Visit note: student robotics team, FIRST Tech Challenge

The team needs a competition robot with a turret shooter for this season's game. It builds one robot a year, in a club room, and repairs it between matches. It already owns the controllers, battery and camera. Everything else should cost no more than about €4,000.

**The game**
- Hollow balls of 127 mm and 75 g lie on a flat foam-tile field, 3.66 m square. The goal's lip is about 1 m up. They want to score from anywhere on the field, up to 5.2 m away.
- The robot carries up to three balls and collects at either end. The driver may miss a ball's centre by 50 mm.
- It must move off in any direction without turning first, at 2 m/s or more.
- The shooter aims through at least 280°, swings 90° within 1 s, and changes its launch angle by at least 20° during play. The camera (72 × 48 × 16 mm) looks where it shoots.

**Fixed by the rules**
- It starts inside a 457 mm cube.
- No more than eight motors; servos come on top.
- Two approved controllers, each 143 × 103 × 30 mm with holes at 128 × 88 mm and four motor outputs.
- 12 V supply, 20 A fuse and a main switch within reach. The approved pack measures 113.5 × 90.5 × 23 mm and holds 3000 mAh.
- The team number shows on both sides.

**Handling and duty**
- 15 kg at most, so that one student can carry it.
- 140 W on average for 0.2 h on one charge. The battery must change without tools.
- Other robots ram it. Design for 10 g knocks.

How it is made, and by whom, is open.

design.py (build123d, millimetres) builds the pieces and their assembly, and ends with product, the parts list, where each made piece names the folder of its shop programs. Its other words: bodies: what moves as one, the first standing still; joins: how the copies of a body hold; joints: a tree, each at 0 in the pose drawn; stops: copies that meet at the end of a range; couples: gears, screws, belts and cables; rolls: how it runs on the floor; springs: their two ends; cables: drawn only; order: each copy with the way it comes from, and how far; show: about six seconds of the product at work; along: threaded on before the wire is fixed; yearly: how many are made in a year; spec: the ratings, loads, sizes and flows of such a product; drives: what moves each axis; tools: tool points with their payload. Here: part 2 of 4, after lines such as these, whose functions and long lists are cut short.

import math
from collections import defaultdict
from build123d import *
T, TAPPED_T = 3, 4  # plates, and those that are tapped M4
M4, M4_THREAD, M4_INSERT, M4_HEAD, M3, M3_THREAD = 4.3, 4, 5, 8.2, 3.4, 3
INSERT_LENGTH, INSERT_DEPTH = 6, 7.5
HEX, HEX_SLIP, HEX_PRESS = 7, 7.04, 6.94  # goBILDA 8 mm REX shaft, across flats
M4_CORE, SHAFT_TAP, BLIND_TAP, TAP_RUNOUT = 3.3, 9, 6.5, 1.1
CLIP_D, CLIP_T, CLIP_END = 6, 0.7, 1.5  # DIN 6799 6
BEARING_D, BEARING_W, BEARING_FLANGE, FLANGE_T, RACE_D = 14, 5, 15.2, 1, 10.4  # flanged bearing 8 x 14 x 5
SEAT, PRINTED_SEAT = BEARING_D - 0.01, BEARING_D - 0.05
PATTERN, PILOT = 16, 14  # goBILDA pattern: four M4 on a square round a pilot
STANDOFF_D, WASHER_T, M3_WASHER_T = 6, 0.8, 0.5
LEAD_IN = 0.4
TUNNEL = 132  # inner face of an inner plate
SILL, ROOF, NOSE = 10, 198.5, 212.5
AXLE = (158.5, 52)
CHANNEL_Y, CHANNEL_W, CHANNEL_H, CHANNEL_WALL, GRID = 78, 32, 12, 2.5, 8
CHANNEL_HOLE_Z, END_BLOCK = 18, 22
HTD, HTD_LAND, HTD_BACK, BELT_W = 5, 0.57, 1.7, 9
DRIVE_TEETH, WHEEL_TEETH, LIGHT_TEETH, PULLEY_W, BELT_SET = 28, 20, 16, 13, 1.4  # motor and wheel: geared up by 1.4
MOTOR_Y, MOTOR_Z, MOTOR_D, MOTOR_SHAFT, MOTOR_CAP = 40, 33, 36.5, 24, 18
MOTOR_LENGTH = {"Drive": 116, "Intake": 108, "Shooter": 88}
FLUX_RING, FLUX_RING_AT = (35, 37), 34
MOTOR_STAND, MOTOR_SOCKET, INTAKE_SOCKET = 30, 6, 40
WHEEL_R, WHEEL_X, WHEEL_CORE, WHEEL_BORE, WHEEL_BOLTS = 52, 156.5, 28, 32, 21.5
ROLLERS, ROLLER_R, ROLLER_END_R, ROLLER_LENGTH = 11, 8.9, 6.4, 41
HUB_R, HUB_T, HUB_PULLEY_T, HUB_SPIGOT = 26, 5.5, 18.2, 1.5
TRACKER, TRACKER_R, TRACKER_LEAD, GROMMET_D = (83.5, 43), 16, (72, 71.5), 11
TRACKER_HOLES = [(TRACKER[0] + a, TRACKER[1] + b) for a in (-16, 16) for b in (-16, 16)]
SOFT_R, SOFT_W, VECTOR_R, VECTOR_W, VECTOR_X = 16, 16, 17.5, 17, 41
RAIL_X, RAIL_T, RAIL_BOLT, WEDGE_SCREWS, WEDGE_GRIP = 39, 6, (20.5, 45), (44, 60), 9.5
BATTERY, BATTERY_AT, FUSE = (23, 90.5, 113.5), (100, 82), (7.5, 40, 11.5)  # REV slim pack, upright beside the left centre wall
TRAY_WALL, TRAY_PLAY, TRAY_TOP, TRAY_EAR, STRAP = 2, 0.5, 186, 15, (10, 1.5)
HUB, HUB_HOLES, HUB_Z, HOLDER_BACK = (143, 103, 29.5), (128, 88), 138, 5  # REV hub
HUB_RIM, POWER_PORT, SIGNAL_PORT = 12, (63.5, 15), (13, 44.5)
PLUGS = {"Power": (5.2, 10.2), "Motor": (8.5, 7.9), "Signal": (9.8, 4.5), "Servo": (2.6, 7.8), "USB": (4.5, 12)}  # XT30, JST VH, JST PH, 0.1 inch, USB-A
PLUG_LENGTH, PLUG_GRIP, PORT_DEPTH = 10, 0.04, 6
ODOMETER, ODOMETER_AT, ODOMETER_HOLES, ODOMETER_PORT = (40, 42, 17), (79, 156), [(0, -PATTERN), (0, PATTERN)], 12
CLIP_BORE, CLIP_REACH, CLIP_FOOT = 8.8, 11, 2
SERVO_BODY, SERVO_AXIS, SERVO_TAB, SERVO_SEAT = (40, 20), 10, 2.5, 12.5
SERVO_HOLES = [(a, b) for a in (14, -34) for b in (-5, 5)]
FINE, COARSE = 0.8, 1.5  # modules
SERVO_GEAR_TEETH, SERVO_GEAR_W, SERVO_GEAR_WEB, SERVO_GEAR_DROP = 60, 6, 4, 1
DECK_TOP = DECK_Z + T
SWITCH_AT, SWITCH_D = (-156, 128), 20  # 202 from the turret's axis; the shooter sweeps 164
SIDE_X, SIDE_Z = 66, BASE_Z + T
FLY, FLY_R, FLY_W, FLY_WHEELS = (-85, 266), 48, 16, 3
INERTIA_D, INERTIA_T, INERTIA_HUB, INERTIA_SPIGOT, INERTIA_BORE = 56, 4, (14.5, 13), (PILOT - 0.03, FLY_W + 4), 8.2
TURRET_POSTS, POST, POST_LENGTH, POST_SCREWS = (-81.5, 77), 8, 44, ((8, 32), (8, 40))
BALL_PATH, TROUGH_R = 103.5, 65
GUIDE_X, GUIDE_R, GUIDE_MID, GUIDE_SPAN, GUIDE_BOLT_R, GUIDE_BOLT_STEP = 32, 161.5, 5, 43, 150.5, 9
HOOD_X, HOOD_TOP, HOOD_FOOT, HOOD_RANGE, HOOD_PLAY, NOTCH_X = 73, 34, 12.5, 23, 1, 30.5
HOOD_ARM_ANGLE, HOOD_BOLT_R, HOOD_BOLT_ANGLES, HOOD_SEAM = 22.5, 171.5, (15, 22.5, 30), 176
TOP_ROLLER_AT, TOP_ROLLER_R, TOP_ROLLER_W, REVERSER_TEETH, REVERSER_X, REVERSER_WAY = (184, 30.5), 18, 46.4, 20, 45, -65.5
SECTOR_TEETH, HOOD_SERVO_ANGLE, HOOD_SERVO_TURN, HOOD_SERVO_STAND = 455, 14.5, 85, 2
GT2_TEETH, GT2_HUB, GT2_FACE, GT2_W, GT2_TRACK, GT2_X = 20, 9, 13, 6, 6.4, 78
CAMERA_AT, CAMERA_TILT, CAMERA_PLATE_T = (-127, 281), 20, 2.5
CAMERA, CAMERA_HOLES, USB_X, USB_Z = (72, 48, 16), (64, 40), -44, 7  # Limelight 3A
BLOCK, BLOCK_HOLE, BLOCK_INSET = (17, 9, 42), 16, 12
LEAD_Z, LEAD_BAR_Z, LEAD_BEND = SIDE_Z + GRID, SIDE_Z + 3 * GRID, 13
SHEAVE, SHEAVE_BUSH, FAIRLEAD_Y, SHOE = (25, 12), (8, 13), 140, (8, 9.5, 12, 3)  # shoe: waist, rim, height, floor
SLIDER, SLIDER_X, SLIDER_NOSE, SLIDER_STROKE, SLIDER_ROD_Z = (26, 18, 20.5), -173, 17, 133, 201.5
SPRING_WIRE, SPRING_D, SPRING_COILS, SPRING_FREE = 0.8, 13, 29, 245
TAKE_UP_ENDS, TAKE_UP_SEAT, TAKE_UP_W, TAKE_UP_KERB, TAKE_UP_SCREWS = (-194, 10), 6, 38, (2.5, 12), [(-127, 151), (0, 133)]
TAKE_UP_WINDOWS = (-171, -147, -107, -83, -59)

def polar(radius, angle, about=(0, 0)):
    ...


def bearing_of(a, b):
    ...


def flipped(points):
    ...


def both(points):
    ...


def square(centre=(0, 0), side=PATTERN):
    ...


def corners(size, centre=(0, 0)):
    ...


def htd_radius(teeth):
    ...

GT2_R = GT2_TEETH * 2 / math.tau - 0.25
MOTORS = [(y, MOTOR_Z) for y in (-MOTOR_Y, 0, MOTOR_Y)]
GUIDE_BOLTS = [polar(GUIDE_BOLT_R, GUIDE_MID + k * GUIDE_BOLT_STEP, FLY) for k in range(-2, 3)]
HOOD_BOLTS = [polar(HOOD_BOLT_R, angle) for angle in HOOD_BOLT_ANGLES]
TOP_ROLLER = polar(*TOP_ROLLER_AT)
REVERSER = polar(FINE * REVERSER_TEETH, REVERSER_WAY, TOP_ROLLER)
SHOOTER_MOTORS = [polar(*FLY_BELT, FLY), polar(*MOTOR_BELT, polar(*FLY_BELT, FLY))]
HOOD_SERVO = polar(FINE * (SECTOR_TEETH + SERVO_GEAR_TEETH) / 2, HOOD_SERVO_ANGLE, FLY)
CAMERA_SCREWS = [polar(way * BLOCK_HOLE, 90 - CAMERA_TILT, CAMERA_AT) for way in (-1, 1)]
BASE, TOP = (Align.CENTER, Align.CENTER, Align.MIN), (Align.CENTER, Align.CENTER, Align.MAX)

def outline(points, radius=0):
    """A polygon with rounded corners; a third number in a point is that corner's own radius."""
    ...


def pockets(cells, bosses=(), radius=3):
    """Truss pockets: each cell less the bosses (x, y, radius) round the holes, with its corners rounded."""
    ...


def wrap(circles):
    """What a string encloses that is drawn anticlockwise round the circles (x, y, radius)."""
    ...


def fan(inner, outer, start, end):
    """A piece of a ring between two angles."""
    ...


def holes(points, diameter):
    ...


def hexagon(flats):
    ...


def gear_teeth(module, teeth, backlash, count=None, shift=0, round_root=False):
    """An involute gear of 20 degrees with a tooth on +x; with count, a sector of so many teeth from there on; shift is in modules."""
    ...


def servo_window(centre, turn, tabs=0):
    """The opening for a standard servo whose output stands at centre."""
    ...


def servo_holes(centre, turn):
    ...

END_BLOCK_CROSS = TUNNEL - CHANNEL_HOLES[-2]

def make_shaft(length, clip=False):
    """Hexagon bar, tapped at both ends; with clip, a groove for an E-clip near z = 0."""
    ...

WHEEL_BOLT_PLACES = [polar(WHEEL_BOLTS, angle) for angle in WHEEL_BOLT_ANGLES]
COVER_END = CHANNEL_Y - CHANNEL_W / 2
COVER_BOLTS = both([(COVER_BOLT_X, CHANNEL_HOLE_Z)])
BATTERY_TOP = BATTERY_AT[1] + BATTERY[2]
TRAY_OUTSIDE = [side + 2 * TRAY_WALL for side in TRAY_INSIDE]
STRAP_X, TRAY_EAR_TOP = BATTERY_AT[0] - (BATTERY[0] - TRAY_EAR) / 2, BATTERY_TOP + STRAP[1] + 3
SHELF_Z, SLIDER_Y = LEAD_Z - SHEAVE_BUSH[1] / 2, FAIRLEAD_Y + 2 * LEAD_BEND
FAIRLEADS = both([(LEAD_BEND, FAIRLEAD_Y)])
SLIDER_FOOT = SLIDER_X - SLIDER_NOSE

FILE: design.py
SPRING_FITTED = TAKE_UP_SEAT - SLIDER_FOOT - SLIDER[0]
CLIP_RISE = CLIP_BORE / 2 + 1.1
TRAY_CLIP, FAIRLEAD_NOSE = (-24, SLIDER_Y + LEAD_BEND + CLIP_REACH), 2 * LEAD_BEND - 4
LEAD_BAR_Y = TURRET_POSTS[1] + POST / 2
LEAD_BAR_SCREWS = both([(SIDE_X - POST / 2, LEAD_BAR_Z)])


def make_lead_tray():
    """Both runs of the bundle lie on its shelf, between kerbs; slider and spring lie in the trough between them."""
    (left, right), (kerb, kerb_height) = TAKE_UP_ENDS, TAKE_UP_KERB
    front, rear = SLIDER_Y - TAKE_UP_W / 2, SLIDER_Y + TAKE_UP_W / 2
    nose, floor, corner, (lug_x, lug_y) = FAIRLEAD_NOSE, SHELF_Z - SLIDER[2] - 0.5, (Align.MIN, Align.CENTER, Align.MIN), TRAY_CLIP
    plan = [
        (left, front - kerb, 3), (-nose, front - kerb, 3), (-nose, FAIRLEAD_Y - 13, 8), (nose, FAIRLEAD_Y - 13, 8), (nose, front, 5),
        (right, SLIDER_Y - GRID, 3), (right, SLIDER_Y + GRID + 1, 3), (lug_x + 6, rear, 3), (lug_x + 6, rear + kerb), (left, rear + kerb, 3),
    ]
    kerbs = [(left, front - kerb, 3), (-nose - 10, front - kerb), (-nose - 10, front), (left + kerb, front), (left + kerb, rear), (lug_x - 7, rear), (lug_x - 7, rear + kerb), (left, rear + kerb, 3)]
    with BuildPart() as tray:
        with BuildSketch(Plane.XY.offset(DECK_TOP)):
            add(outline(plan))
        extrude(amount=SHELF_Z - DECK_TOP)
        with BuildSketch(Plane.XY.offset(SHELF_Z)):
            add(outline(kerbs))
        extrude(amount=kerb_height)
        with BuildSketch(Plane.XY.offset(DECK_TOP)):
            add(wrap([(lug_x, lug_y, 5.5), (lug_x, rear - 4, 5.5)]))
        extrude(amount=LEAD_Z - CLIP_RISE - DECK_TOP)
        with Locations((SLIDER_FOOT, SLIDER_Y, floor)):
            Box(SLIDER[0] + SLIDER_STROKE, SLIDER[1] + 0.8, 2 * SLIDER[2], align=corner, mode=Mode.SUBTRACT)
            Box(TAKE_UP_SEAT - SLIDER_FOOT, SPRING_D + 1.5, 2 * SLIDER[2], align=corner, mode=Mode.SUBTRACT)
        with BuildSketch(Plane.XZ.offset(kerb - front)):
            with Locations(*[(x, DECK_TOP + 3) for x in TAKE_UP_WINDOWS]):
                add(outline([(-10, 0), (10, 0), (10, 9), (0, 19), (-10, 9)], 2))
        extrude(amount=-TAKE_UP_W - 2 * kerb, mode=Mode.SUBTRACT)
        with BuildSketch(Plane.YZ.offset(left)):
            with Locations((SLIDER_Y, SLIDER_ROD_Z)):
                add(hexagon(HEX + 0.3))
        extrude(amount=SLIDER_FOOT - left, mode=Mode.SUBTRACT)
        with BuildSketch(Plane.YZ.offset(TAKE_UP_SEAT)):
            add(holes([(SLIDER_Y, SLIDER_ROD_Z)], M4))
        extrude(amount=right - TAKE_UP_SEAT, mode=Mode.SUBTRACT)
        for z, way, points in ((DECK_TOP, 1, TAKE_UP_SCREWS), (SHELF_Z, -1, FAIRLEADS), (LEAD_Z - CLIP_RISE, -1, [TRAY_CLIP])):
            with BuildSketch(Plane.XY.offset(z)):
                add(holes(points, M4_INSERT))
            extrude(amount=way * (INSERT_DEPTH + 0.5), mode=Mode.SUBTRACT)
    return tray.part


def make_lead_slider():
    """Runs on the hexagon rod, which is its x axis; its sheave stands at x = 0."""
    top = SHELF_Z - SLIDER_ROD_Z
    with BuildPart() as slider:
        with Locations((-SLIDER_NOSE, 0, top)):
            Box(*SLIDER, align=(Align.MIN, Align.CENTER, Align.MAX))
        with BuildSketch(Plane.YZ):
            add(hexagon(HEX + 0.4))
        extrude(amount=SLIDER[0], both=True, mode=Mode.SUBTRACT)
        Cylinder(M4_INSERT / 2, top, align=BASE, mode=Mode.SUBTRACT)
    return slider.part


def make_slider_rod():
    return make_shaft(TAKE_UP_SEAT - TAKE_UP_ENDS[0])


def make_slider_spring():
    return make_tube(SPRING_D, SPRING_D - 2 * SPRING_WIRE, SPRING_FITTED)


def make_lead_shoe():
    """Half a waisted spool: the bundle bends round it at a corner of the turret. It lies on the side plate at z = 0."""
    waist, rim, height, floor = SHOE
    with BuildPart() as shoe:
        with BuildSketch():
            Polygon((0, -height / 2), (rim, -height / 2), (waist, -2), (waist, 2), (rim, height / 2), (0, height / 2), align=None)
        revolve(axis=Axis.Y)
        split(bisect_by=Plane.XY)
        Cylinder(M4 / 2, rim, align=BASE, mode=Mode.SUBTRACT)
        with Locations((0, 0, floor)):
            Cylinder(M4_HEAD / 2, rim, align=BASE, mode=Mode.SUBTRACT)
    return shoe.part


def make_lead_bar():
    """Joins the turret's rear posts, and carries the bundle's clip."""
    with BuildPart() as bar:
        with BuildSketch():
            with Locations((0, LEAD_BAR_Z)):
                RectangleRounded(2 * SIDE_X - 0.6, 10, 2)
            add(holes(LEAD_BAR_SCREWS, M4), mode=Mode.SUBTRACT)
            add(holes([(CLIP_REACH, LEAD_BAR_Z)], M4_THREAD), mode=Mode.SUBTRACT)
        extrude(amount=TAPPED_T)
    return bar.part


# ---------------------------------------------------------------- shooter

POST_HOLES = [(y, SIDE_Z + z) for y, heights in zip(TURRET_POSTS, POST_SCREWS) for z in heights]
HOOD_SERVO_TAPS = servo_holes(HOOD_SERVO, HOOD_SERVO_TURN)


def make_side_plate(motors=True):
    """The left plate carries the hood's servo where the right one carries the two motors."""
    edge = [
        (-84, SIDE_Z, 3), (81, SIDE_Z, 5), (82, 250, 24), (131, 258, 20), (127.5, 294, 12), (146, 308, 12), (143, 342, 18),
        *([] if motors else [(106, 339.5, 6)]),  # an ear for the servo
        polar(176, 20, FLY), polar(176, 35.5, FLY), (-8, 325), (-55, 303.5, 90), (-92, 306, 60), (-124, 315, 4), (-145.5, 251, 6),
        (-94, 229.5, 10),  # clears the servo gears
    ]
    cells = [
        [(-115, 306), (-78, 302), (-36, 305), (-86, 269)],
        [(-117, 300), (-92, 266), (-131, 259)],
        [(-136, 253), (-87, 261.5), (-87, 232)],
        [(-78, 247), (-57, 225), (-78, 225)],
        [(-76, 256), (-70, 263), (9, 263), (5, 238), (-4, 219), (-47, 224)],
        [(-70, 269), (9, 269), (6, 296), (-3, 322), (-66, 277)],
        [(20, 220), (56, 234), (29, 253)],
        [(32, 256), (64, 276), (64, 235)],
        [(29, 263), (57, 278), (26, 287)],
        [(27, 293), (64, 282), (56, 316), (21, 310)],
        [(19, 317), (52, 322), (39, 350), (13, 331)],
        [(67, 225), (72, 225), (84, 249), (68, 252)],
    ]
    spare = [(-50, SIDE_Z + 7), (87, 255)]
    bosses = [(*FLY, 10.5), *[(*p, 5) for p in [*GUIDE_BOLTS, *POST_HOLES, *CAMERA_SCREWS, *spare]]]
    with BuildPart() as plate:
        with BuildSketch():
            add(outline(edge))
            with Locations(FLY):  # the hood swings in this notch
                add(fan(164.5, 182.5, 11.5, 40), mode=Mode.SUBTRACT)
            add(pockets(cells, bosses, 2.5), mode=Mode.SUBTRACT)
            with Locations(polar(158.5, 29.5, FLY)):
                SlotOverall(26, 5, rotation=119.5, mode=Mode.SUBTRACT)
            add(holes([FLY], SEAT), mode=Mode.SUBTRACT)
            add(holes([*GUIDE_BOLTS, *POST_HOLES, *CAMERA_SCREWS, *spare], M4), mode=Mode.SUBTRACT)
            if motors:
                add(holes([*SHOOTER_MOTORS, (94, 300)], PILOT + 0.3), mode=Mode.SUBTRACT)
                add(holes([*[p for motor in SHOOTER_MOTORS for p in square(motor)], (94.5, 322)], M4), mode=Mode.SUBTRACT)
            else:
                add(servo_window(HOOD_SERVO, HOOD_SERVO_TURN), mode=Mode.SUBTRACT)
                add(holes(HOOD_SERVO_TAPS, M3_THREAD), mode=Mode.SUBTRACT)
        extrude(amount=T)
    return plate.part


def make_right_side_plate():
    return make_side_plate(motors=True)


def make_left_side_plate():
    return make_side_plate(motors=False)


GUIDE_INSERTS = [polar(GUIDE_BOLT_R, GUIDE_SPAN / 2 + k * GUIDE_BOLT_STEP) for k in (-2, 0, 2)]


def make_ball_guide():
    """A flank of the ball's trough; z runs in from the side plate, and x from the flywheel's axis along the guide's end."""
    depth = SIDE_X - GUIDE_X
    with BuildPart() as guide:
        with BuildSketch(Plane.XZ):
            Polygon((114, 0), (GUIDE_R - 4.5, 0), (GUIDE_R - 4.5, POST + 0.5), (GUIDE_R, POST + 5.5), (GUIDE_R, depth), (114, depth), align=None)
            with Locations((BALL_PATH, SIDE_X)):
                Circle(TROUGH_R, mode=Mode.SUBTRACT)
        revolve(axis=Axis.Z, revolution_arc=GUIDE_SPAN)
        extrude(holes(GUIDE_INSERTS, M4_INSERT), INSERT_DEPTH, mode=Mode.SUBTRACT)
    return guide.part


def make_hood():
    """Two housing blocks for the top roller, and a tongue that slides between the guides; z runs along the flywheel's axis."""
    r, angle = TOP_ROLLER_AT
    section = [polar(BALL_PATH, HOOD_FOOT), polar(179.5, HOOD_FOOT), polar(179.5, 21.3), (*polar(193.5, 21.3), 4), (*polar(195.5, HOOD_TOP), 10), polar(BALL_PATH, HOOD_TOP)]
    with BuildPart() as hood:
        with BuildSketch() as sketch:
            add(outline(section))
            Circle(GUIDE_R + HOOD_PLAY, mode=Mode.SUBTRACT)
            fillet(sketch.vertices().sort_by(Axis.X)[0], 2)
            with Locations(polar(HOOD_SEAM, HOOD_TOP)):  # the seam of the roller's housings
                Rectangle(0.8, 0.8, rotation=HOOD_TOP, mode=Mode.SUBTRACT)
        extrude(amount=HOOD_X, both=True)
        extrude(fan(GUIDE_R + HOOD_PLAY, 173.5, -1, 25), GUIDE_X - HOOD_PLAY, both=True)
        with BuildSketch(Plane.XZ.rotated((0, 0, -5))):
            with Locations((BALL_PATH, 0)):
                Circle(TROUGH_R)
        revolve(axis=Axis.Z, revolution_arc=45, mode=Mode.SUBTRACT)
        with BuildSketch(Plane.YZ.rotated((0, 0, 23))):  # the roller's notch
            RectangleRounded(60, 2 * NOTCH_X, 5, align=(Align.MIN, Align.CENTER))
        extrude(amount=r + 40, mode=Mode.SUBTRACT)
        for way in (-1, 1):
            with BuildSketch(Plane.XY.offset(way * (SIDE_X - HOOD_PLAY))):  # room for the side plates
                add(fan(150, 166, 5, 40))
            extrude(amount=way * 10, mode=Mode.SUBTRACT)
            with BuildSketch(Plane.XY.offset(way * 47)):
                add(fan(150, GUIDE_R + 3, 24, 40))
            extrude(amount=1.5, both=True, mode=Mode.SUBTRACT)
            with BuildSketch(Plane.XY.offset(way * HOOD_X)):
                add(holes(HOOD_BOLTS, M4_INSERT))
            extrude(amount=-way * INSERT_DEPTH, mode=Mode.SUBTRACT)
        extrude(holes([TOP_ROLLER], PRINTED_SEAT), HOOD_X, both=True, mode=Mode.SUBTRACT)
        with BuildSketch(Plane.XY.offset(NOTCH_X)):
            add(holes([REVERSER], PRINTED_SEAT))
        extrude(amount=HOOD_X, mode=Mode.SUBTRACT)
        with BuildSketch(Plane.XY.offset(NOTCH_X)):
            add(holes([REVERSER], BEARING_FLANGE + 1))
        extrude(amount=-12, mode=Mode.SUBTRACT)
        with BuildSketch(Plane.XY.offset(REVERSER_X - 1)):  # the reversing gears go in from the rear
            add(wrap([(*TOP_ROLLER, 9.4), (*REVERSER, 9.4), (*polar(30, angle, REVERSER), 9.4), (*polar(30, angle, TOP_ROLLER), 9.4)]))
            add(fan(189, 200, angle, HOOD_TOP + 2))  # leaves no feather edge
        extrude(amount=16, mode=Mode.SUBTRACT)
    return hood.part


def hood_arm_section():
    """Along x from the flywheel's axis."""
    flank = lambda u: 5.5 + 0.115 * u
    bands = [(22, 86), (91, 123), (128, 167)]
    cells = [[(a, way * 2.3), (b, way * 2.3), (b - 2, way * flank(b - 2)), (a, way * flank(a))] for a, b in bands for way in (-1, 1)]
    bolts = [polar(HOOD_BOLT_R, angle - HOOD_ARM_ANGLE) for angle in HOOD_BOLT_ANGLES]
    seats = [polar(math.hypot(*p), bearing_of((0, 0), p) - HOOD_ARM_ANGLE) for p in (TOP_ROLLER, REVERSER)]
    with BuildSketch() as sketch:
        add(wrap([(0, 0, 10.5), (171.5, -28, 2.5), (166.5, 0, 10), (171.5, 28, 2.5)]))
        add(holes(seats, BEARING_FLANGE + 0.8), mode=Mode.SUBTRACT)
        add(pockets(cells, [(*p, 6) for p in bolts], 2.5), mode=Mode.SUBTRACT)
        Circle(SEAT / 2, mode=Mode.SUBTRACT)
        add(holes(bolts, M4), mode=Mode.SUBTRACT)
    return sketch.sketch


def make_hood_arm():
    with BuildPart() as arm:
        extrude(hood_arm_section(), T)
    return arm.part


SECTOR_FIRST = HOOD_SERVO_ANGLE - HOOD_ARM_ANGLE - 31.5 * 360 / SECTOR_TEETH


def make_hood_sector():
    """The left arm, cut in one with the teeth, so that they stand true to its bearing seat."""
    with BuildPart() as sector:
        with BuildSketch():
            with Locations(Rot(0, 0, SECTOR_FIRST)):
                add(gear_teeth(FINE, SECTOR_TEETH, 0.15, 36))
            Circle(169, mode=Mode.SUBTRACT)
            add(wrap([(125.5, -23, 2.5), (*polar(173, SECTOR_FIRST + 12), 2.5)]))
            add(hood_arm_section())
            add(holes([polar(HOOD_BOLT_R, HOOD_BOLT_ANGLES[0] - HOOD_ARM_ANGLE)], M4), mode=Mode.SUBTRACT)
        extrude(amount=T)
    return sector.part


def roller_core_section():
    with BuildSketch() as sketch:
        Circle(6.5)
        with PolarLocations(9.5, 6):
            Rectangle(9, 3)
        with PolarLocations(14, 6):
            SlotOverall(9.5, 3, rotation=90)
    return sketch.sketch


def make_roller_core():
    """Its T-shaped spokes key the tyre."""
    with BuildPart() as core:
        extrude(roller_core_section(), TOP_ROLLER_W)
        extrude(hexagon(HEX_PRESS), TOP_ROLLER_W, mode=Mode.SUBTRACT)
    return core.part


def make_roller_tyre():
    with BuildPart() as tyre:
        Cylinder(TOP_ROLLER_R, TOP_ROLLER_W, align=BASE)
        extrude(roller_core_section(), TOP_ROLLER_W, mode=Mode.SUBTRACT)
    return tyre.part


INERTIA_SET_Z = (INERTIA_T + INERTIA_HUB[1]) / 2


def make_inertia_hub():
    """Its spigot centres an outer flywheel and the middle one; two holes are tapped and two clear, so that a pair of hubs clamps the three."""
    spigot, reach = INERTIA_SPIGOT
    with BuildPart() as hub:
        Cylinder(INERTIA_D / 2, INERTIA_T, align=BASE)
        Cylinder(INERTIA_HUB[0] / 2, INERTIA_HUB[1], align=BASE)
        Cylinder(spigot / 2, reach, align=TOP)
        chamfer([e for e in hub.edges().filter_by(GeomType.CIRCLE) if e.radius > 10 or abs(e.center().Z) > INERTIA_T + 1], LEAD_IN)
        Cylinder(INERTIA_BORE / 2, reach, align=TOP, mode=Mode.SUBTRACT)
        Cone(INERTIA_BORE / 2, 0, INERTIA_BORE / 2 * math.tan(math.radians(20)), align=BASE, mode=Mode.SUBTRACT)
        extrude(hexagon(HEX_SLIP), INERTIA_HUB[1], mode=Mode.SUBTRACT)
        extrude(holes(square()[0::2], M4), INERTIA_T, mode=Mode.SUBTRACT)
        extrude(holes(square()[1::2], M4_THREAD), INERTIA_T, mode=Mode.SUBTRACT)
        with BuildSketch(Plane.XZ):
            add(holes([(0, INERTIA_SET_Z)], M4_THREAD))
        extrude(amount=-INERTIA_HUB[0], mode=Mode.SUBTRACT)
    return hub.part


CAMERA_PLATE_SCREWS = corners((2 * (SIDE_X - BLOCK_INSET), 2 * BLOCK_HOLE))


def make_camera_plate():
    """y runs up its face and z out of it; the visor reaches past the left plate."""
    width, top = SIDE_X - 0.4, 28.5
    with BuildPart() as plate:
        with BuildSketch(Plane.YZ):
            add(outline([(-top - 3, 0), (top + 4, 0), (top + 4, 6, 3), (top + 1.5, 9), (top - 1, 9), (top - 2, CAMERA_PLATE_T + 1.5), (top - 4, CAMERA_PLATE_T), (-top + 1, CAMERA_PLATE_T), (-top - 3, CAMERA_PLATE_T - 1)]))
        extrude(amount=width, both=True)
        with BuildSketch(Plane.YZ.offset(-width)):
            add(outline([(top - 1, 4.6), (top + 3.8, 4.6), (top + 4, 6, 2), (top + 1.5, 9), (top - 1, 9)]))
        extrude(amount=-12)
        with Locations((SIDE_X - BLOCK_INSET, top, 8.6)):  # the visor's seam
            Box(0.8, 12, 1, align=BASE, mode=Mode.SUBTRACT)
        extrude(holes(CAMERA_PLATE_SCREWS, M4), CAMERA_PLATE_T, mode=Mode.SUBTRACT)
        with BuildSketch():
            add(holes(corners(CAMERA_HOLES), M4))
            with Locations((USB_X + 2, 0)):
                RectangleRounded(9, 13, 2)  # for the camera's lead
        extrude(amount=CAMERA_PLATE_T, mode=Mode.SUBTRACT)
    return plate.part


# ---------------------------------------------------------------- bought parts

def make_screw(length, thread=4, head=7, height=4):
    """ISO 4762."""
    with BuildPart() as screw:
        Cylinder(head / 2, height, align=BASE)
        Cylinder(thread / 2, length, align=TOP)
        with BuildSketch(Plane.XY.offset(height)):
            add(hexagon(0.78 * thread))
        extrude(amount=-height / 2, mode=Mode.SUBTRACT)
    return screw.part


def make_button_screw(length):
    """ISO 7380 M4."""
    with BuildPart() as screw:
        with BuildSketch(Plane.XZ):
            Polygon((0, -length), (2, -length), (2, 0), (3.8, 0), (3.8, 0.5), (1.9, 2.2), (0, 2.2), align=None)
        revolve(axis=Axis.Z)
        with BuildSketch(Plane.XY.offset(2.2)):
            add(hexagon(2.5))
        extrude(amount=-1.4, mode=Mode.SUBTRACT)
    return screw.part


def make_tube(outside, bore, length, align=BASE):
    """Spacers, standoffs, washers, inserts and plain bearing rings."""
    with BuildPart() as tube:
        Cylinder(outside / 2, length, align=align)
        if bore:
            Cylinder(bore / 2, length, align=align, mode=Mode.SUBTRACT)
    return tube.part


def make_nut(height=3.2):
    with BuildPart() as nut:
        extrude(hexagon(7), height)
        Cylinder(M4_THREAD / 2, height, align=BASE, mode=Mode.SUBTRACT)
    return nut.part


def make_grommet(length, width):
    """For a round hole or a slot along y in a plate on z = 0."""
    def opening(grow):
        with BuildSketch() as sketch:
            SlotOverall(length + grow, width + grow, rotation=90) if length > width else Circle((width + grow) / 2)
        return sketch.sketch

    with BuildPart() as grommet:
        extrude(opening(0), T)
        for z in (-1.2, T):
            with BuildSketch(Plane.XY.offset(z)):
                add(opening(2))
            extrude(amount=1.2)
        extrude(opening(-2), 2 * T, both=True, mode=Mode.SUBTRACT)
    return grommet.part


def make_lead_clip():
    """A P-clip: its screw stands at the origin, and the leads run along y."""
    outside = CLIP_BORE / 2 + 1
    with BuildPart() as clip:
        with BuildSketch(Plane.XZ):
            Polygon((-CLIP_REACH, 0), (4.5, 0), (4.5, CLIP_FOOT), (-CLIP_REACH, CLIP_FOOT), align=None)
            with Locations((-CLIP_REACH, CLIP_RISE)):
                Circle(outside)
                Circle(CLIP_BORE / 2, mode=Mode.SUBTRACT)
        extrude(amount=4, both=True)
        Cylinder(M4 / 2, 2 * CLIP_FOOT, mode=Mode.SUBTRACT)
    return clip.part


def make_sheave():
    with BuildPart() as sheave:
        with BuildSketch(Plane.XZ):
            with Locations((SHEAVE_BUSH[0] / 2 + 0.05, 0)):
                Rectangle((SHEAVE[0] - SHEAVE_BUSH[0]) / 2 - 0.05, SHEAVE[1], align=(Align.MIN, Align.CENTER))
            with Locations((LEAD_BEND, 0)):
                Circle(CLIP_BORE / 2 + 0.2, mode=Mode.SUBTRACT)
        revolve(axis=Axis.Z)
    return sheave.part


def make_sheave_bush():
    diameter, length = SHEAVE_BUSH
    with BuildPart() as bush:
        Cylinder(diameter / 2 + 1, length)
        Cylinder(diameter, SHEAVE[1] + 0.1, mode=Mode.SUBTRACT)
        Cylinder(diameter / 2, length)
        Cylinder(M4 / 2, length, mode=Mode.SUBTRACT)
    return bush.part


def make_strap():
    """Hook-and-loop tape through both ears of the tray; its lower run lies on the battery, at z = 0."""
    width, thickness = STRAP
    length, height = TRAY_OUTSIDE[1], TRAY_EAR_TOP - BATTERY_TOP + thickness
    with BuildPart() as strap:
        with BuildSketch(Plane.YZ):
            with Locations((0, height / 2)):
                RectangleRounded(length + 2 * thickness, height, thickness)
                Rectangle(length, height - 2 * thickness, mode=Mode.SUBTRACT)
        extrude(amount=width / 2, both=True)
    return strap.part


def make_e_clip():
    with BuildPart() as clip:
        with BuildSketch():
            Circle(6)
            Circle(CLIP_D / 2, mode=Mode.SUBTRACT)
            Polygon((0, -2.65), (2, -2.65), (7, -4.5), (7, 4.5), (2, 2.65), (0, 2.65), align=None, mode=Mode.SUBTRACT)
        extrude(amount=CLIP_T)
    return clip.part


def make_outer_ring():
    """The flange stands on z = 0."""
    with BuildPart() as ring:
        Cylinder(BEARING_FLANGE / 2, FLANGE_T, align=BASE)
        Cylinder(BEARING_D / 2, BEARING_W - FLANGE_T, align=TOP)
        Cylinder(RACE_D / 2 + 0.02, 2 * BEARING_W, mode=Mode.SUBTRACT)
        with Locations((0, 0, FLANGE_T - BEARING_W / 2)):
            Cylinder(RACE_D / 2 + 0.82, 2.04, mode=Mode.SUBTRACT)
    return ring.part


def make_inner_ring():
    with BuildPart() as ring:
        with BuildSketch(Plane.XY.offset(FLANGE_T)):
            Circle(RACE_D / 2)
            add(hexagon(HEX + 0.01), mode=Mode.SUBTRACT)
        extrude(amount=-BEARING_W)
        with BuildSketch(Plane.XY.offset(FLANGE_T - BEARING_W / 2)):  # the row of balls
            Circle(RACE_D / 2 + 0.8)
            Circle(RACE_D / 2 - 0.1, mode=Mode.SUBTRACT)
        extrude(amount=1, both=True)
    return ring.part


SET_Z, SET_HUB, PINION_HUB = 4.5, 7.5, 8
COLLAR_SCREW = (3, 6.4, SET_Z - 0.25)


def make_collar():
    """A clamping collar: its screw crosses the slit."""
    seat, y, z = COLLAR_SCREW
    with BuildPart() as collar:
        Cylinder(10, 2 * z, align=BASE)
        Cylinder(RACE_D / 2, 2 * SET_Z, align=BASE)
        extrude(hexagon(HEX), 2 * SET_Z, mode=Mode.SUBTRACT)
        Box(1, 11, 2 * SET_Z, align=(Align.CENTER, Align.MIN, Align.MIN), mode=Mode.SUBTRACT)
        for start, diameter in ((-10, M3_THREAD), (0, M3), (seat, 5.7)):
            with BuildSketch(Plane.YZ.offset(start)):
                add(holes([(y, z)], diameter))
            extrude(amount=12, mode=Mode.SUBTRACT)
    return collar.part

def make_hub_pinion(teeth):
    with BuildPart() as pinion:
        Cylinder(SET_HUB, PINION_HUB, align=BASE)
        with BuildSketch(Plane.XY.offset(PINION_HUB)):
            add(gear_teeth(FINE, teeth, 0.08))
        extrude(amount=SERVO_GEAR_W)
        extrude(hexagon(HEX_SLIP), PINION_HUB + SERVO_GEAR_W, mode=Mode.SUBTRACT)
        with BuildSketch(Plane.XZ):
            add(holes([(0, SET_Z)], M4_THREAD))
        extrude(amount=-10, mode=Mode.SUBTRACT)
    return pinion.part


def make_gt2_pulley():
    with BuildPart() as pulley:
        Cylinder(SET_HUB, GT2_HUB, align=BASE)
        with BuildSketch(Plane.XY.offset(GT2_HUB)):
            Circle(GT2_R)
            with PolarLocations(GT2_R - 0.2, GT2_TEETH):
                Circle(0.55, mode=Mode.SUBTRACT)
        extrude(amount=GT2_FACE)
        with Locations((0, 0, GT2_HUB + GT2_FACE)):
            Cylinder(SET_HUB, 1.2, align=BASE)
        extrude(hexagon(HEX_SLIP), GT2_HUB + GT2_FACE + 2, mode=Mode.SUBTRACT)
        with BuildSketch(Plane.XZ):
            add(holes([(0, SET_Z)], M4_THREAD))
        extrude(amount=-10, mode=Mode.SUBTRACT)
    return pulley.part


def make_servo_gear():
    """Its web stands on z = 0."""
    with BuildPart() as gear:
        with BuildSketch(Plane.XY.offset(-SERVO_GEAR_DROP)):
            add(gear_teeth(FINE, SERVO_GEAR_TEETH, 0.08))
            Circle(20.5, mode=Mode.SUBTRACT)
        extrude(amount=SERVO_GEAR_W)
        with BuildSketch():
            Circle(21)
            Circle(PILOT / 2 + 0.03, mode=Mode.SUBTRACT)
            add(holes([*square(), *[polar(r, 90 * k) for r in (11.3, 16.5) for k in range(4)]], M4), mode=Mode.SUBTRACT)
        extrude(amount=SERVO_GEAR_WEB)
    return gear.part


def make_belt(centres, radius, back, width):
    with BuildPart() as belt:
        with BuildSketch():
            add(wrap([(*p, radius + back) for p in centres]))
            add(wrap([(*p, radius + 0.02) for p in centres]), mode=Mode.SUBTRACT)
        extrude(amount=width)
    return belt.part


def make_htd_belt(centres):
    return make_belt(centres, htd_radius(LIGHT_TEETH), HTD_BACK, BELT_W)


def make_drive_belt():
    """From the motor's pulley to the wheel's smaller one."""
    ends = [(0, 0, htd_radius(DRIVE_TEETH)), (math.dist(MOTORS[2], AXLE), 0, htd_radius(WHEEL_TEETH))]
    with BuildPart() as belt:
        with BuildSketch():
            add(wrap([(x, y, r + HTD_BACK) for x, y, r in ends]))
            add(wrap([(x, y, r + 0.02) for x, y, r in ends]), mode=Mode.SUBTRACT)
        extrude(amount=BELT_W)
    return belt.part


def make_gt2_belt(centres):
    return make_belt(centres, GT2_R, 0.8, GT2_W)


def make_motor_case(kind):
    """goBILDA Yellow Jacket: gearbox and motor; its face is z = 0."""
    with BuildPart() as case:
        Cylinder(MOTOR_D / 2 - 0.25, MOTOR_LENGTH[kind] - MOTOR_CAP, align=TOP)
        with BuildSketch(Plane.XY.offset(FLUX_RING_AT - MOTOR_LENGTH[kind])):
            Circle(MOTOR_D)
            Circle(FLUX_RING[0] / 2, mode=Mode.SUBTRACT)
        extrude(amount=FLUX_RING[1], mode=Mode.SUBTRACT)
        gearbox = FLUX_RING_AT + FLUX_RING[1] - MOTOR_LENGTH[kind] + 3
        with BuildSketch(Plane.XY.offset(gearbox), Plane.XY.offset(-3)):  # the gearbox's seams
            Circle(MOTOR_D)
            Circle(MOTOR_D / 2 - 0.85, mode=Mode.SUBTRACT)
        extrude(amount=0.8, mode=Mode.SUBTRACT)
        with BuildSketch(*[Plane(Rot(0, 0, 90 * k) * Pos(MOTOR_D / 2 - 1.25, 0, gearbox + 5.5) * Rot(0, 90, 0)) for k in range(4)]):  # its sunk screws
            Circle(2.7)
            Circle(2.2, mode=Mode.SUBTRACT)
            add(hexagon(2))
        extrude(amount=2, mode=Mode.SUBTRACT)
        with BuildSketch(Plane.XY.offset(MOTOR_CAP - MOTOR_LENGTH[kind])):  # vents
            with PolarLocations(MOTOR_D / 2 - 0.25, 16):
                Rectangle(3, 3)
        extrude(amount=2.5, mode=Mode.SUBTRACT)
        Cylinder(PILOT / 2, 2, align=BASE)
        Cylinder(4.25, 20, mode=Mode.SUBTRACT)
        extrude(holes(square(), M4_THREAD), -8, mode=Mode.SUBTRACT)
    return case.part


def make_motor_cap():
    """The encoder's cover, with its socket."""
    with BuildPart() as cap:
        Cylinder(MOTOR_D / 2 - 0.25, MOTOR_CAP, align=TOP)
        chamfer(cap.edges().sort_by(Axis.Z)[0], 2)
        with Locations((0, MOTOR_D / 2 - 2, MOTOR_SOCKET - MOTOR_CAP)):
            Box(11, 7, 7, mode=Mode.SUBTRACT)
            Box(4, 7, MOTOR_SOCKET, align=TOP, mode=Mode.SUBTRACT)
    return cap.part


def make_motor_shaft():
    with BuildPart() as shaft:
        extrude(hexagon(HEX), MOTOR_SHAFT)
        with Locations((0, 0, T)):
            Cylinder(4.23, 13, align=TOP)
        with Locations((0, 0, MOTOR_SHAFT)):
            Cylinder(M4_THREAD / 2, SHAFT_TAP + 1, align=TOP, mode=Mode.SUBTRACT)
    return shaft.part


def make_servo_case():
    """The tabs' underside is z = 0."""
    length, width = SERVO_BODY
    with BuildPart() as case:
        with BuildSketch(Plane.XY.offset(-27)):
            with Locations((-SERVO_AXIS, 0)):
                RectangleRounded(length, width, 1)
        extrude(amount=33.5)
        with BuildSketch(Plane.XY.offset(-22), Plane.XY.offset(-3)):  # the seams of its three shells
            with Locations((-SERVO_AXIS, 0)):
                Rectangle(length + 2, width + 2)
                RectangleRounded(length - 0.8, width - 0.8, 1, mode=Mode.SUBTRACT)
        extrude(amount=0.6, mode=Mode.SUBTRACT)
        with BuildSketch():
            with Locations((-SERVO_AXIS, 0)):
                RectangleRounded(length + 14, width - 1, 3)
            add(holes(SERVO_HOLES, M4), mode=Mode.SUBTRACT)
        extrude(amount=SERVO_TAB)
        with BuildSketch(Plane.XZ):  # a rib on each tab
            rib = [(length / 2 + 6, SERVO_TAB), (length / 2, SERVO_TAB + 1.8)]
            with Locations((-SERVO_AXIS, 0)):
                Polygon(*rib, *flipped(rib)[::-1], align=None)
        extrude(amount=0.6, both=True)
        with BuildSketch():  # the gears' housing
            with Locations((-4, 0)):
                RectangleRounded(26, width - 2, 2)
            with Locations((-20, 0)):
                Circle(5)
        extrude(amount=8)
        Cylinder(7, 8.8, align=BASE)
        Cylinder(3, 9, align=BASE, mode=Mode.SUBTRACT)
    return case.part


SPLINE_D, SPLINE_TOP = 5.9, 11.5


def spline_section():
    """The servo's spline of 25 teeth."""
    with BuildSketch() as sketch:
        Polygon(*[polar(SPLINE_D / 2 - 0.3 * (k % 2), 7.2 * k) for k in range(50)], align=None)
    return sketch.sketch


def make_servo_output():
    with BuildPart() as output:
        Cylinder(2.98, 8.8, align=BASE)
        extrude(spline_section(), SPLINE_TOP)
        with Locations((0, 0, SPLINE_TOP)):
            Cylinder(M3_THREAD / 2, 7, align=TOP, mode=Mode.SUBTRACT)
    return output.part


def make_servo_hub():
    with BuildPart() as hub:
        with BuildSketch(Plane.XY.offset(SERVO_SEAT)):
            Circle(14.5)
            add(holes(square(), M4_THREAD), mode=Mode.SUBTRACT)
        extrude(amount=-3.5)
        with BuildSketch(Plane.XY.offset(SERVO_SEAT)):
            Circle(PILOT / 2)
            Circle(3.2, mode=Mode.SUBTRACT)
        extrude(amount=2)
        extrude(spline_section(), SPLINE_TOP, mode=Mode.SUBTRACT)
        Cylinder(M3 / 2, SERVO_SEAT, align=BASE, mode=Mode.SUBTRACT)
    return hub.part


def roller_places(hand, radius, count, lean=45):
    return [Rot(0, 0, 360 * k / count) * Pos(radius, 0, 0) * Rot(-hand * lean, 0, 0) for k in range(count)]


def make_barrel(radius, end, length):
    with BuildPart() as barrel:
        with BuildSketch(Plane.XZ):
            with BuildLine():
                ThreePointArc((end, -length / 2), (radius, 0), (end, length / 2))
                Polyline((end, length / 2), (0, length / 2), (0, -length / 2), (end, -length / 2))
            make_face()
        revolve(axis=Axis.Z)
    return barrel.part


def make_mecanum_roller():
    with BuildPart() as roller:
        add(make_barrel(ROLLER_R, ROLLER_END_R, ROLLER_LENGTH))
        dimples = []
        for row in range(-4, 5):
            z = row * 4.2
            r = ROLLER_R - (ROLLER_R - ROLLER_END_R) * (2 * z / ROLLER_LENGTH) ** 2
            dimples += [Rot(0, 0, 36 * k + 18 * row + 9) * Pos(r - 0.7, 0, z) * Rot(0, 90, 0) for k in range(10)]
        with BuildSketch(*[Plane(place) for place in dimples]):
            RegularPolygon(1.3, 6)
        extrude(amount=2, mode=Mode.SUBTRACT)
    return roller.part


def make_mecanum_frame(hand):
    """Two pressed steel cheeks on a core, with a bent ear at each end of each roller."""
    with BuildPart() as frame:
        with BuildSketch(Plane.XZ):
            with Locations((WHEEL_BORE / 2, 0)):
                Rectangle(14.5, WHEEL_CORE, align=(Align.MIN, Align.CENTER))
            with Locations((WHEEL_BORE / 2 + 2, 0)):
                Rectangle(20, WHEEL_CORE - 3, align=(Align.MIN, Align.CENTER), mode=Mode.SUBTRACT)
        revolve(axis=Axis.Z)
        for way in (-1, 1):
            ears = [Plane(place * Rot(90 - 90 * way, 0, 0) * Pos(0, 0, ROLLER_LENGTH / 2)) for place in roller_places(hand, WHEEL_R - ROLLER_R, ROLLERS)]
            with BuildSketch(*ears):
                add(wrap([(0, 0, 4.6), (-17, -hand * 3.5, 1), (-19, hand * 6.5, 1)][::-hand]))
            extrude(amount=1.5)
            with BuildSketch(*ears):
                RegularPolygon(2.6, 6)
            extrude(amount=3)
        extrude(holes(WHEEL_BOLT_PLACES, M4), WHEEL_CORE, both=True, mode=Mode.SUBTRACT)
        for way in (-1, 1):
            with BuildSketch(Plane.XY.offset(way * WHEEL_CORE / 2)):
                Circle(HUB_R + 0.5)
            extrude(amount=way * 8, mode=Mode.SUBTRACT)
    return frame.part


VECTOR_ROLLERS, VECTOR_ROLLER = 6, (4.6, 2.6, 16.5)


def make_vector_hub(hand):
    with BuildPart() as hub:
        Cylinder(VECTOR_R - 3, VECTOR_W)
        with Locations(*roller_places(hand, VECTOR_R - VECTOR_ROLLER[0], VECTOR_ROLLERS)):
            Cylinder(VECTOR_ROLLER[0] + 0.3, VECTOR_ROLLER[2], mode=Mode.SUBTRACT)
        with Locations((0, 0, VECTOR_W / 2 - 0.35), (0, 0, 0.35 - VECTOR_W / 2)):
            Cylinder(VECTOR_R - 1.5, 0.7)
        extrude(hexagon(HEX_PRESS), VECTOR_W, both=True, mode=Mode.SUBTRACT)
    return hub.part


def make_vector_rollers(hand):
    with BuildPart() as rollers:
        with Locations(*roller_places(hand, VECTOR_R - VECTOR_ROLLER[0], VECTOR_ROLLERS)):
            add(make_barrel(*VECTOR_ROLLER))
    return rollers.part


def make_soft_wheel():
    with BuildPart() as wheel:
        Cylinder(SOFT_R, SOFT_W)
        chamfer(wheel.edges().filter_by(GeomType.CIRCLE), LEAD_IN)
        with BuildSketch():
            with PolarLocations(9.8, 6):
                Trapezoid(8.5, 6, 65, rotation=90)
            add(hexagon(HEX_PRESS))
        extrude(amount=SOFT_W, both=True, mode=Mode.SUBTRACT)
        dimples = [Rot(0, 0, 22.5 * k + 11.25 * row + 5) * Pos(SOFT_R - 0.8, 0, 3.7 * (row - 1.5)) * Rot(0, 90, 0) for row in range(4) for k in range(16)]
        with BuildSketch(*[Plane(place) for place in dimples]):
            RegularPolygon(1.4, 6)
        extrude(amount=2, mode=Mode.SUBTRACT)
    return wheel.part


def make_flywheel():
    """goBILDA Rhino wheel."""
    with BuildPart() as wheel:
        with BuildSketch(Plane.XZ):
            Polygon((PILOT / 2, 0), (FLY_R - 1, 0), (FLY_R, 2), (FLY_R, FLY_W - 2), (FLY_R - 1, FLY_W), (PILOT / 2, FLY_W), align=None)
        revolve(axis=Axis.Z)
        with BuildSketch():
            with PolarLocations(34, 8):
                Trapezoid(22, 13, 70, rotation=90)
            add(holes(square(), M4))
        extrude(amount=FLY_W, mode=Mode.SUBTRACT)
        for z, start in ((0, 0), (FLY_W - 6.5, 9)):
            with BuildSketch(Plane.XY.offset(z)):
                with PolarLocations(FLY_R, 20, start):
                    Rectangle(3, 2.5)
            extrude(amount=6.5, mode=Mode.SUBTRACT)
    return wheel.part


def make_square_beam():
    """goBILDA square beam, with all its holes tapped."""
    with BuildPart() as beam:
        Box(POST, POST, POST_LENGTH, align=BASE)
        for plane in (Plane.XZ, Plane.YZ):
            with BuildSketch(plane):
                add(holes([(0, z) for z in range(GRID, POST_LENGTH, GRID)], M4_THREAD))
            extrude(amount=POST, both=True, mode=Mode.SUBTRACT)
        Cylinder(M4_THREAD / 2, GRID, align=BASE, mode=Mode.SUBTRACT)
    return beam.part


def make_camera():
    with BuildPart() as camera:
        with BuildSketch():
            RectangleRounded(*CAMERA[:2], 4)
            add(holes(corners(CAMERA_HOLES), M4_THREAD), mode=Mode.SUBTRACT)
        extrude(amount=CAMERA[2])
        with Locations((0, 0, CAMERA[2])):
            Cylinder(11, 2, align=BASE)
        with Locations((0, 0, CAMERA[2] + 1)):
            Cylinder(8.5, 2, align=BASE, mode=Mode.SUBTRACT)
        with Locations((17, 0, CAMERA[2])):
            Cylinder(2, 2, mode=Mode.SUBTRACT)
        with Locations((-CAMERA[0] / 2, 0, USB_Z)):
            Box(10, 9, 3.4, mode=Mode.SUBTRACT)  # USB-C
    return camera.part


def plug_section(kind, grip=0):
    """Two corners are cut off, so that it goes in one way only; a USB plug's key is inside it."""
    with BuildSketch() as sketch:
        Rectangle(*[side + grip for side in PLUGS[kind]])
        if kind != "USB":
            chamfer(sketch.vertices().group_by(Axis.Y)[-1], 1)
    return sketch.sketch


def make_plug(kind):
    with BuildPart() as plug:
        extrude(plug_section(kind, PLUG_GRIP), PLUG_LENGTH)
    return plug.part


def sockets(ports):
    with BuildSketch() as sketch:
        for x, y, kind in ports:
            with Locations((x, y)):
                add(plug_section(kind))
    return sketch.sketch


END_PORTS = [(POWER_PORT[0], POWER_PORT[1] * (k - 1.5), kind) for k, kind in enumerate(("Motor", "Motor", "Power", "USB"))]
ROW_PORTS = [(SIGNAL_PORT[0] * (k + 0.5), way * SIGNAL_PORT[1], "Signal") for k in range(4) for way in (-1, 1)]
ODOMETER_PORTS = [(*p, "Signal") for p in square(side=2 * ODOMETER_PORT)]


def make_controller(usb):
    """REV hub: a low rim with the sockets round a raised middle. Each end has two motor ports and an XT30; the encoders' ports are in the lower row."""
    with BuildPart() as hub:
        with BuildSketch():
            RectangleRounded(*HUB[:2], 6)
            add(holes(corners(HUB_HOLES), M3), mode=Mode.SUBTRACT)
        extrude(amount=HUB_RIM)
        with BuildSketch():
            RectangleRounded(HUB[0] - 34, HUB[1] - 30, 6)
        extrude(amount=HUB[2])
        with BuildSketch(Plane.XY.offset(HUB_RIM)):
            add(sockets([*both([*END_PORTS[:3], *ROW_PORTS]), *(END_PORTS[3:] if usb else [])]))
        extrude(amount=-PORT_DEPTH, mode=Mode.SUBTRACT)
    return hub.part


def make_case(size, screws, ports):
    """Odometry computer and servo power module."""
    with BuildPart() as case:
        with BuildSketch():
            RectangleRounded(*size[:2], 3)
            add(holes(screws, M3), mode=Mode.SUBTRACT)
        extrude(amount=size[2])
        with BuildSketch(Plane.XY.offset(size[2])):
            add(sockets(ports))
        extrude(amount=-PORT_DEPTH, mode=Mode.SUBTRACT)
    return case.part


def make_switch():
    """A round rocker switch whose two barbs snap under the deck; the deck's face is z = 0."""
    with BuildPart() as switch:
        Cylinder(11.5, 2, align=BASE)
        Cylinder(SWITCH_D / 2, 18, align=TOP)
        Cylinder(7.5, 5, align=BASE)
        with GridLocations(6, 0, 2, 1):
            Box(0.8, 6.3, 26, align=TOP)
        with BuildSketch(Plane.XZ):
            barb = [(SWITCH_D / 2 - 0.5, -T - 6), (SWITCH_D / 2 + 0.7, -T - 0.05)]
            Polygon(*barb, *flipped(barb)[::-1], align=None)
        extrude(amount=2, both=True)
    return switch.part


FUSE_SOCKET = Plane((0, FUSE[1] / 2 - PORT_DEPTH, FUSE[2] / 2), x_dir=(-1, 0, 0), z_dir=(0, 1, 0))


def make_battery():
    with BuildPart() as battery:
        with BuildSketch():
            RectangleRounded(*BATTERY[:2], 3)
        extrude(amount=BATTERY[2])
    return battery.part


def make_fuse_holder():
    with BuildPart() as holder:
        Box(*FUSE, align=BASE)
        with BuildSketch(FUSE_SOCKET):
            add(plug_section("Power"))
        extrude(amount=PORT_DEPTH, mode=Mode.SUBTRACT)
    return holder.part


TRACKER_DEPTH, TRACKER_FLANGE, TRACKER_EAR, TRACKER_ARM, TRACKER_TAIL, TRACKER_SWING = 40, 7, 3, (36, 9), 5, (-10, 14)
TRACKER_PIVOT = (-14, TRACKER_R - TRACKER[1])
TRACKER_WHEEL = (5, TRACKER_PIVOT[1], 20)


def make_tracker(crosswise):
    """goBILDA odometry pod; z runs out from the inner plate. Its underside stops the arm at both ends of the swing."""
    heel, toe = (polar(reach, angle, polar(TRACKER_ARM[1] / 2, angle + 90, TRACKER_PIVOT)) for reach, angle in zip((-TRACKER_TAIL, 35), TRACKER_SWING))
    knuckle = polar(TRACKER_ARM[1] / 2 / math.cos(math.radians(TRACKER_SWING[1] - TRACKER_SWING[0]) / 2), 90 + sum(TRACKER_SWING) / 2, TRACKER_PIVOT)
    with BuildPart() as pod:
        extrude(outline([(-20, 20, 3), (-20, -20), (toe[0], -20, 3), (toe[0], 20, 3)]), TRACKER_FLANGE)
        with BuildSketch(Plane.XY.offset(TRACKER_DEPTH)):
            add(outline([(-20, 20, 3), (-20, heel[1]), heel, knuckle, toe, (toe[0], 20, 3)]))
        extrude(amount=TRACKER_FLANGE - TRACKER_EAR - TRACKER_DEPTH)
        for z in (TRACKER_FLANGE - TRACKER_EAR, TRACKER_DEPTH - TRACKER_EAR):
            with BuildSketch(Plane.XY.offset(z)):
                add(wrap([(*TRACKER_PIVOT, 5), (TRACKER_PIVOT[0], -15, 5)]))
                add(holes([TRACKER_PIVOT], 5.04), mode=Mode.SUBTRACT)
            extrude(amount=TRACKER_EAR)
        with Locations((0, 0, TRACKER_DEPTH)):
            Box(42, 18, 16, mode=Mode.SUBTRACT)
        extrude(holes([(y - TRACKER[0], z - TRACKER[1]) for y, z in TRACKER_HOLES], M4_THREAD), TRACKER_FLANGE, mode=Mode.SUBTRACT)
        with BuildSketch(Plane.XY.offset(TRACKER_DEPTH)):
            add(holes(both([(15, 14.5)]), M4))
        extrude(amount=-6, mode=Mode.SUBTRACT)
        with Locations(Pos(*TRACKER_WHEEL) * Pos(-1, 4, 0) * Rot(0, 90 * crosswise, 0)):
            Cylinder(TRACKER_R + 2.5, 13 + 7 * crosswise, mode=Mode.SUBTRACT)
    return pod.part


def make_tracker_arm(crosswise):
    """The pod's swing arm. A torsion spring inside its pivot presses the wheel on the floor with 3 N, over 3 down and 4.5 up."""
    length, depth = TRACKER_ARM
    with BuildPart() as arm:
        with Locations((TRACKER_PIVOT[0] - TRACKER_TAIL, TRACKER_PIVOT[1], TRACKER_FLANGE + 0.1)):
            Box(length, depth, TRACKER_DEPTH - TRACKER_FLANGE - 0.1, align=(Align.MIN, Align.CENTER, Align.MIN))
        with Locations((*TRACKER_PIVOT, TRACKER_DEPTH)):
            Box(15, 2 * depth, TRACKER_EAR + 0.1, align=TOP, mode=Mode.SUBTRACT)
            Cylinder(2.5, TRACKER_DEPTH - TRACKER_FLANGE + TRACKER_EAR, align=TOP)
        with Locations(Pos(*TRACKER_WHEEL) * Rot(0, 90 * crosswise, 0)):
            Cylinder(TRACKER_R + 1, 12.2, mode=Mode.SUBTRACT)
            Cylinder(2.52, 20, mode=Mode.SUBTRACT)
    return arm.part


def make_tracker_wheel():
    with BuildPart() as wheel:
        Cylinder(TRACKER_R, 12)
        chamfer(wheel.edges().filter_by(GeomType.CIRCLE), 2)
        Cylinder(2.5, 19.8)
    return wheel.part


# ---------------------------------------------------------------- the build, in its order

places, bodies = defaultdict(list), defaultdict(list)
joins, joints, couples, stops, drives, springs, outlets = [], [], [], [], [], [], []
UP, DOWN, RIGHT, LEFT = (0, 0, 1), (0, 0, -1), (1, 0, 0), (-1, 0, 0)


def across(x, point=(0, 0), way=1, turn=0):
    """A place at x and (y, z) whose z points along x, to the right or the left."""
    return Location(Plane((x, *point), x_dir=(0, way, 0), z_dir=(way, 0, 0))) * Rot(0, 0, turn)


def along(y, point=(0, 0), way=1):
    """A place at y and (x, z) whose z points along y, to the rear or the front."""
    return Location(Plane((point[0], y, point[1]), x_dir=(-way, 0, 0), z_dir=(0, way, 0)))


def level(z, point=(0, 0), way=1, turn=0):
    """A place at z and (x, y) whose z points up or down."""
    return Pos(*point, z) * Rot(90 - 90 * way, 0, 0) * Rot(0, 0, turn)


def rounded(vector):
    return [round(v, 4) for v in vector]


class Bench:
    """Records the copies that are put together in one place, and the steps that put them there."""

    def __init__(self, frame=Location(), body="frame", steps=None):
        self.frame, self.body, self.steps = frame, body, [] if steps is None else steps

    def direction(self, way):
        return rounded((self.frame * Pos(*way)).position - self.frame.position)

    def copy(self, piece, place, body=None):
        places[piece].append(self.frame * place)
        bodies[body or self.body].append(name := f"{piece}-{len(places[piece])}")
        return name

    def step(self, names, place, way, travel):
        """way is a direction, or a list of straight moves from the place outward."""
        if isinstance(way, list):
            self.steps.append({"put": names, "path": [self.direction(move) for move in way]})
        else:
            self.steps.append({"put": names, "from": self.direction(way or Plane(place).z_dir), "travel": travel})

    def put(self, piece, *spots, body=None, way=None, travel=40, press=None):
        """Copies of one piece come along their own z, or from way."""
        names = [self.copy(piece, place, body) for place in spots]
        self.step(names, spots[0], way, travel)
        joins.extend([name, press, "press"] for name in names if press)
        return names if len(names) > 1 else names[0]

    def unit(self, parts, way=None, travel=40):
        """The parts (piece, place, body) of one bought unit."""
        names = [self.copy(*part) for part in parts]
        self.step(names, parts[0][1], way, travel)
        return names

    def aside(self, body=None, frame=Location()):
        return Bench(self.frame * frame, body or self.body)

    def take(self, name, bench, way, travel=40):
        self.steps.append({"group": name, "steps": bench.steps})
        self.step(["@" + name], None, way, travel)

    def belt(self, piece, place, follows, drive, wheels, ratio=1):
        name = self.copy(piece, place)
        self.steps.append({"put": [name], "in_place": "wound"})
        couples.append({"follows": follows, "drive": drive, "between": wheels, "belt": name, **({"ratio": ratio} if ratio != 1 else {})})
        return name

    def bearing(self, place, seat, shaft_body, way=None):
        rings = self.unit([("Bearing outer ring", place, None), ("Bearing inner ring", place, shaft_body)], way)
        joins.append([rings[0], seat, "press"])

    def locked(self, piece, place, body=None, way=None, travel=40, z=SET_Z):
        """A hub, and the set screw that bears on its shaft's flat."""
        name = self.put(piece, place, body=body, way=way, travel=travel)
        self.put("Set screw", place * Pos(0, HEX / 2 + 4, z) * Rot(-90, 0, 0), body=body)
        return name

    def collar(self, place, body, shaft, way=None, travel=40):
        collar = self.aside(body)
        joins.append([collar.put("Collar", place), shaft, "clamp"])
        collar.put("Cap screw M3x8", place * Pos(*COLLAR_SCREW) * Rot(0, 90, 0))
        self.take(f"{body} collar", collar, way or Plane(place).z_dir, travel)

    def pulley(self, piece, place, body, shaft, travel=40):
        """A pulley pressed on a shaft's end, and kept there by a washer and a screw."""
        name = self.put(piece, place, body=body, press=shaft, travel=travel)
        self.put("Washer", place * Pos(0, 0, PULLEY_W), body=body, travel=15)
        self.put("Button screw M4x8", place * Pos(0, 0, PULLEY_W + WASHER_T), body=body, travel=15)
        return name

    def motor(self, kind, place, body, socket=0):
        cap = place * Pos(0, 0, MOTOR_CAP - MOTOR_LENGTH[kind]) * Rot(0, 0, socket)
        ring = place * Pos(0, 0, FLUX_RING_AT - MOTOR_LENGTH[kind])
        parts = [(f"{kind} motor", place, None), (f"{kind} motor shaft", place, body), (f"{kind} motor cap", cap, None), (f"{kind} motor flux ring", ring, None)]
        return self.unit(parts, -Plane(place).z_dir)[:2]

    def servo(self, kind, place, body, piece, thickness, screw, turn=0, behind=False):
        """A servo, put in from the front or on spacers from behind, and the piece on its hub; the play round its four screws sets a gear's mesh."""
        output = place * Rot(0, 0, turn)
        seats = [place * (level(0, p, -1) if behind else level(SERVO_TAB, p)) for p in SERVO_HOLES]
        if behind:
            self.put("Servo spacer", *[place * level(SERVO_TAB, p) for p in SERVO_HOLES], way=-Plane(place).z_dir)
        unit = self.unit([(kind, place, None), (f"{kind} output", output, body)], -Plane(place).z_dir if behind else None)
        self.put("Washer M3", *seats)
        self.put("Cap screw M3x8" if behind else "Cap screw M3x6", *[seat * Pos(0, 0, M3_WASHER_T) for seat in seats])
        self.put("Servo hub", output, body=body)
        self.put("Cap screw M3x6", output * Pos(0, 0, SERVO_SEAT), body=body)
        driven = self.put(piece[0], piece[1] or output * Pos(0, 0, SERVO_SEAT), body=body)
        self.put(screw, *on_pattern(output, SERVO_SEAT + thickness), body=body)
        return unit, driven

    def geared_servo(self, kind, place, body, turn, behind=False):
        return self.servo(kind, place, body, ("Servo gear", None), SERVO_GEAR_WEB, "Button screw M4x8", turn, behind)

    def clip(self, place):
        self.put("Lead clip", place)
        self.put("Button screw M4x6", place * Pos(0, 0, CLIP_FOOT))

    def sheave(self, name, point, on=None):
        place = level(LEAD_Z, point)
        self.unit([("Sheave bush", place, on), ("Sheave", place, self.hinge(name, place, on))])
        self.put("Button screw M4x20", place * Pos(0, 0, SHEAVE_BUSH[1] / 2), body=on)

    def cased(self, piece, place, face, ports, screws, travel=40):
        """A controller or a board in its case: its screws and its sockets are in the face at that height."""
        name = self.put(piece, place, travel=travel)
        self.put("Washer M3", *[place * Pos(*p, face) for p in screws], travel=travel)
        self.put("Cap screw M3x20", *[place * Pos(*p, face + M3_WASHER_T) for p in screws], travel=travel)
        outlets.extend((self.frame * place * Pos(x, y, face - PORT_DEPTH), kind, name) for x, y, kind in ports)

    def hinge(self, name, place, on=None, **words):
        axis = Plane(self.frame * place)
        joints.append({"name": name, "type": "hinge", "on": on or self.body, "moves": name, "at": rounded(axis.origin), "axis": rounded(axis.z_dir), **words})
        return name


def on_pattern(place, z=0):
    return [place * Pos(*p, z) for p in square()]


def gears(follows, drive, ratio, between):
    couples.append({"follows": follows, "drive": drive, "ratio": ratio, "between": between})


def drive(joint, by, motor, efficiency, ratio=1, count=1):
    """Rated at four tenths of the stall torque, for a match's length."""
    stall = count * motor[0] * ratio * efficiency
    drives.append({"joint": joint, "by": by, "rated": round(0.4 * stall, 3), "peak": round(stall, 3), "speed": round(6 * motor[1] / ratio)})


DRIVE_MOTOR, INTAKE_MOTOR, SHOOTER_MOTOR, SERVO, SPEED_SERVO = (1.83, 435), (0.77, 1150), (0.144, 6000), (3.3, 87), (0.91, 115)  # stall N m, free rpm
robot = Bench()
HALVES = [(Bench(frame, steps=robot.steps), side, end) for frame, side, end in ((Location(), "right", "front"), (Rot(0, 0, 180), "left", "rear"))]
wheel_rollers = {}


def build_frame():
    """The belly cover between two channels, and the wedges on them."""
    cover = robot.put("Belly cover", Location())
    for bench, _, _ in HALVES:
        bench.put("Insert", *[along(-COVER_END, p, -1) for p in COVER_BOLTS], press=cover)
    for bench, _, end in HALVES:
        channel = bench.aside()
        channel.put("Cross channel", Pos(0, -CHANNEL_Y, SILL))
        channel.put("End block", *[level(SILL + CHANNEL_WALL, (way * TUNNEL, -CHANNEL_Y), turn=90 + 90 * way) for way in (-1, 1)])
        for way in (-1, 1):
            channel.put("Button screw M4x8", *[along(-CHANNEL_Y + way * CHANNEL_W / 2, (x * (TUNNEL - END_BLOCK_CROSS), CHANNEL_HOLE_Z), way) for x in (-1, 1)])
        bench.take(f"{end} channel", channel, (0, -1, 0))
        bench.put("Button screw M4x8", *[along(-COVER_END - CHANNEL_WALL, p, -1) for p in COVER_BOLTS], way=[(0, -10, 0), (0, 0, 40)])  # the key reaches them through the channel's other wall
    bolts = both([(x, CHANNEL_HOLE_Z) for x in WEDGE_SCREWS])
    for bench, _, _ in HALVES:
        wall = -CHANNEL_Y - CHANNEL_W / 2 + CHANNEL_WALL
        bench.put("Nut strip", along(wall), along(wall + TAPPED_T, way=-1), way=UP)
        for piece in ("Right wedge", "Left wedge"):
            bench.put(piece, Location(), way=UP, travel=70)
        bench.put("Cap screw M4x16", *[along(-CHANNEL_Y - CHANNEL_W / 2 - WEDGE_GRIP, p, -1) for p in bolts], travel=110)
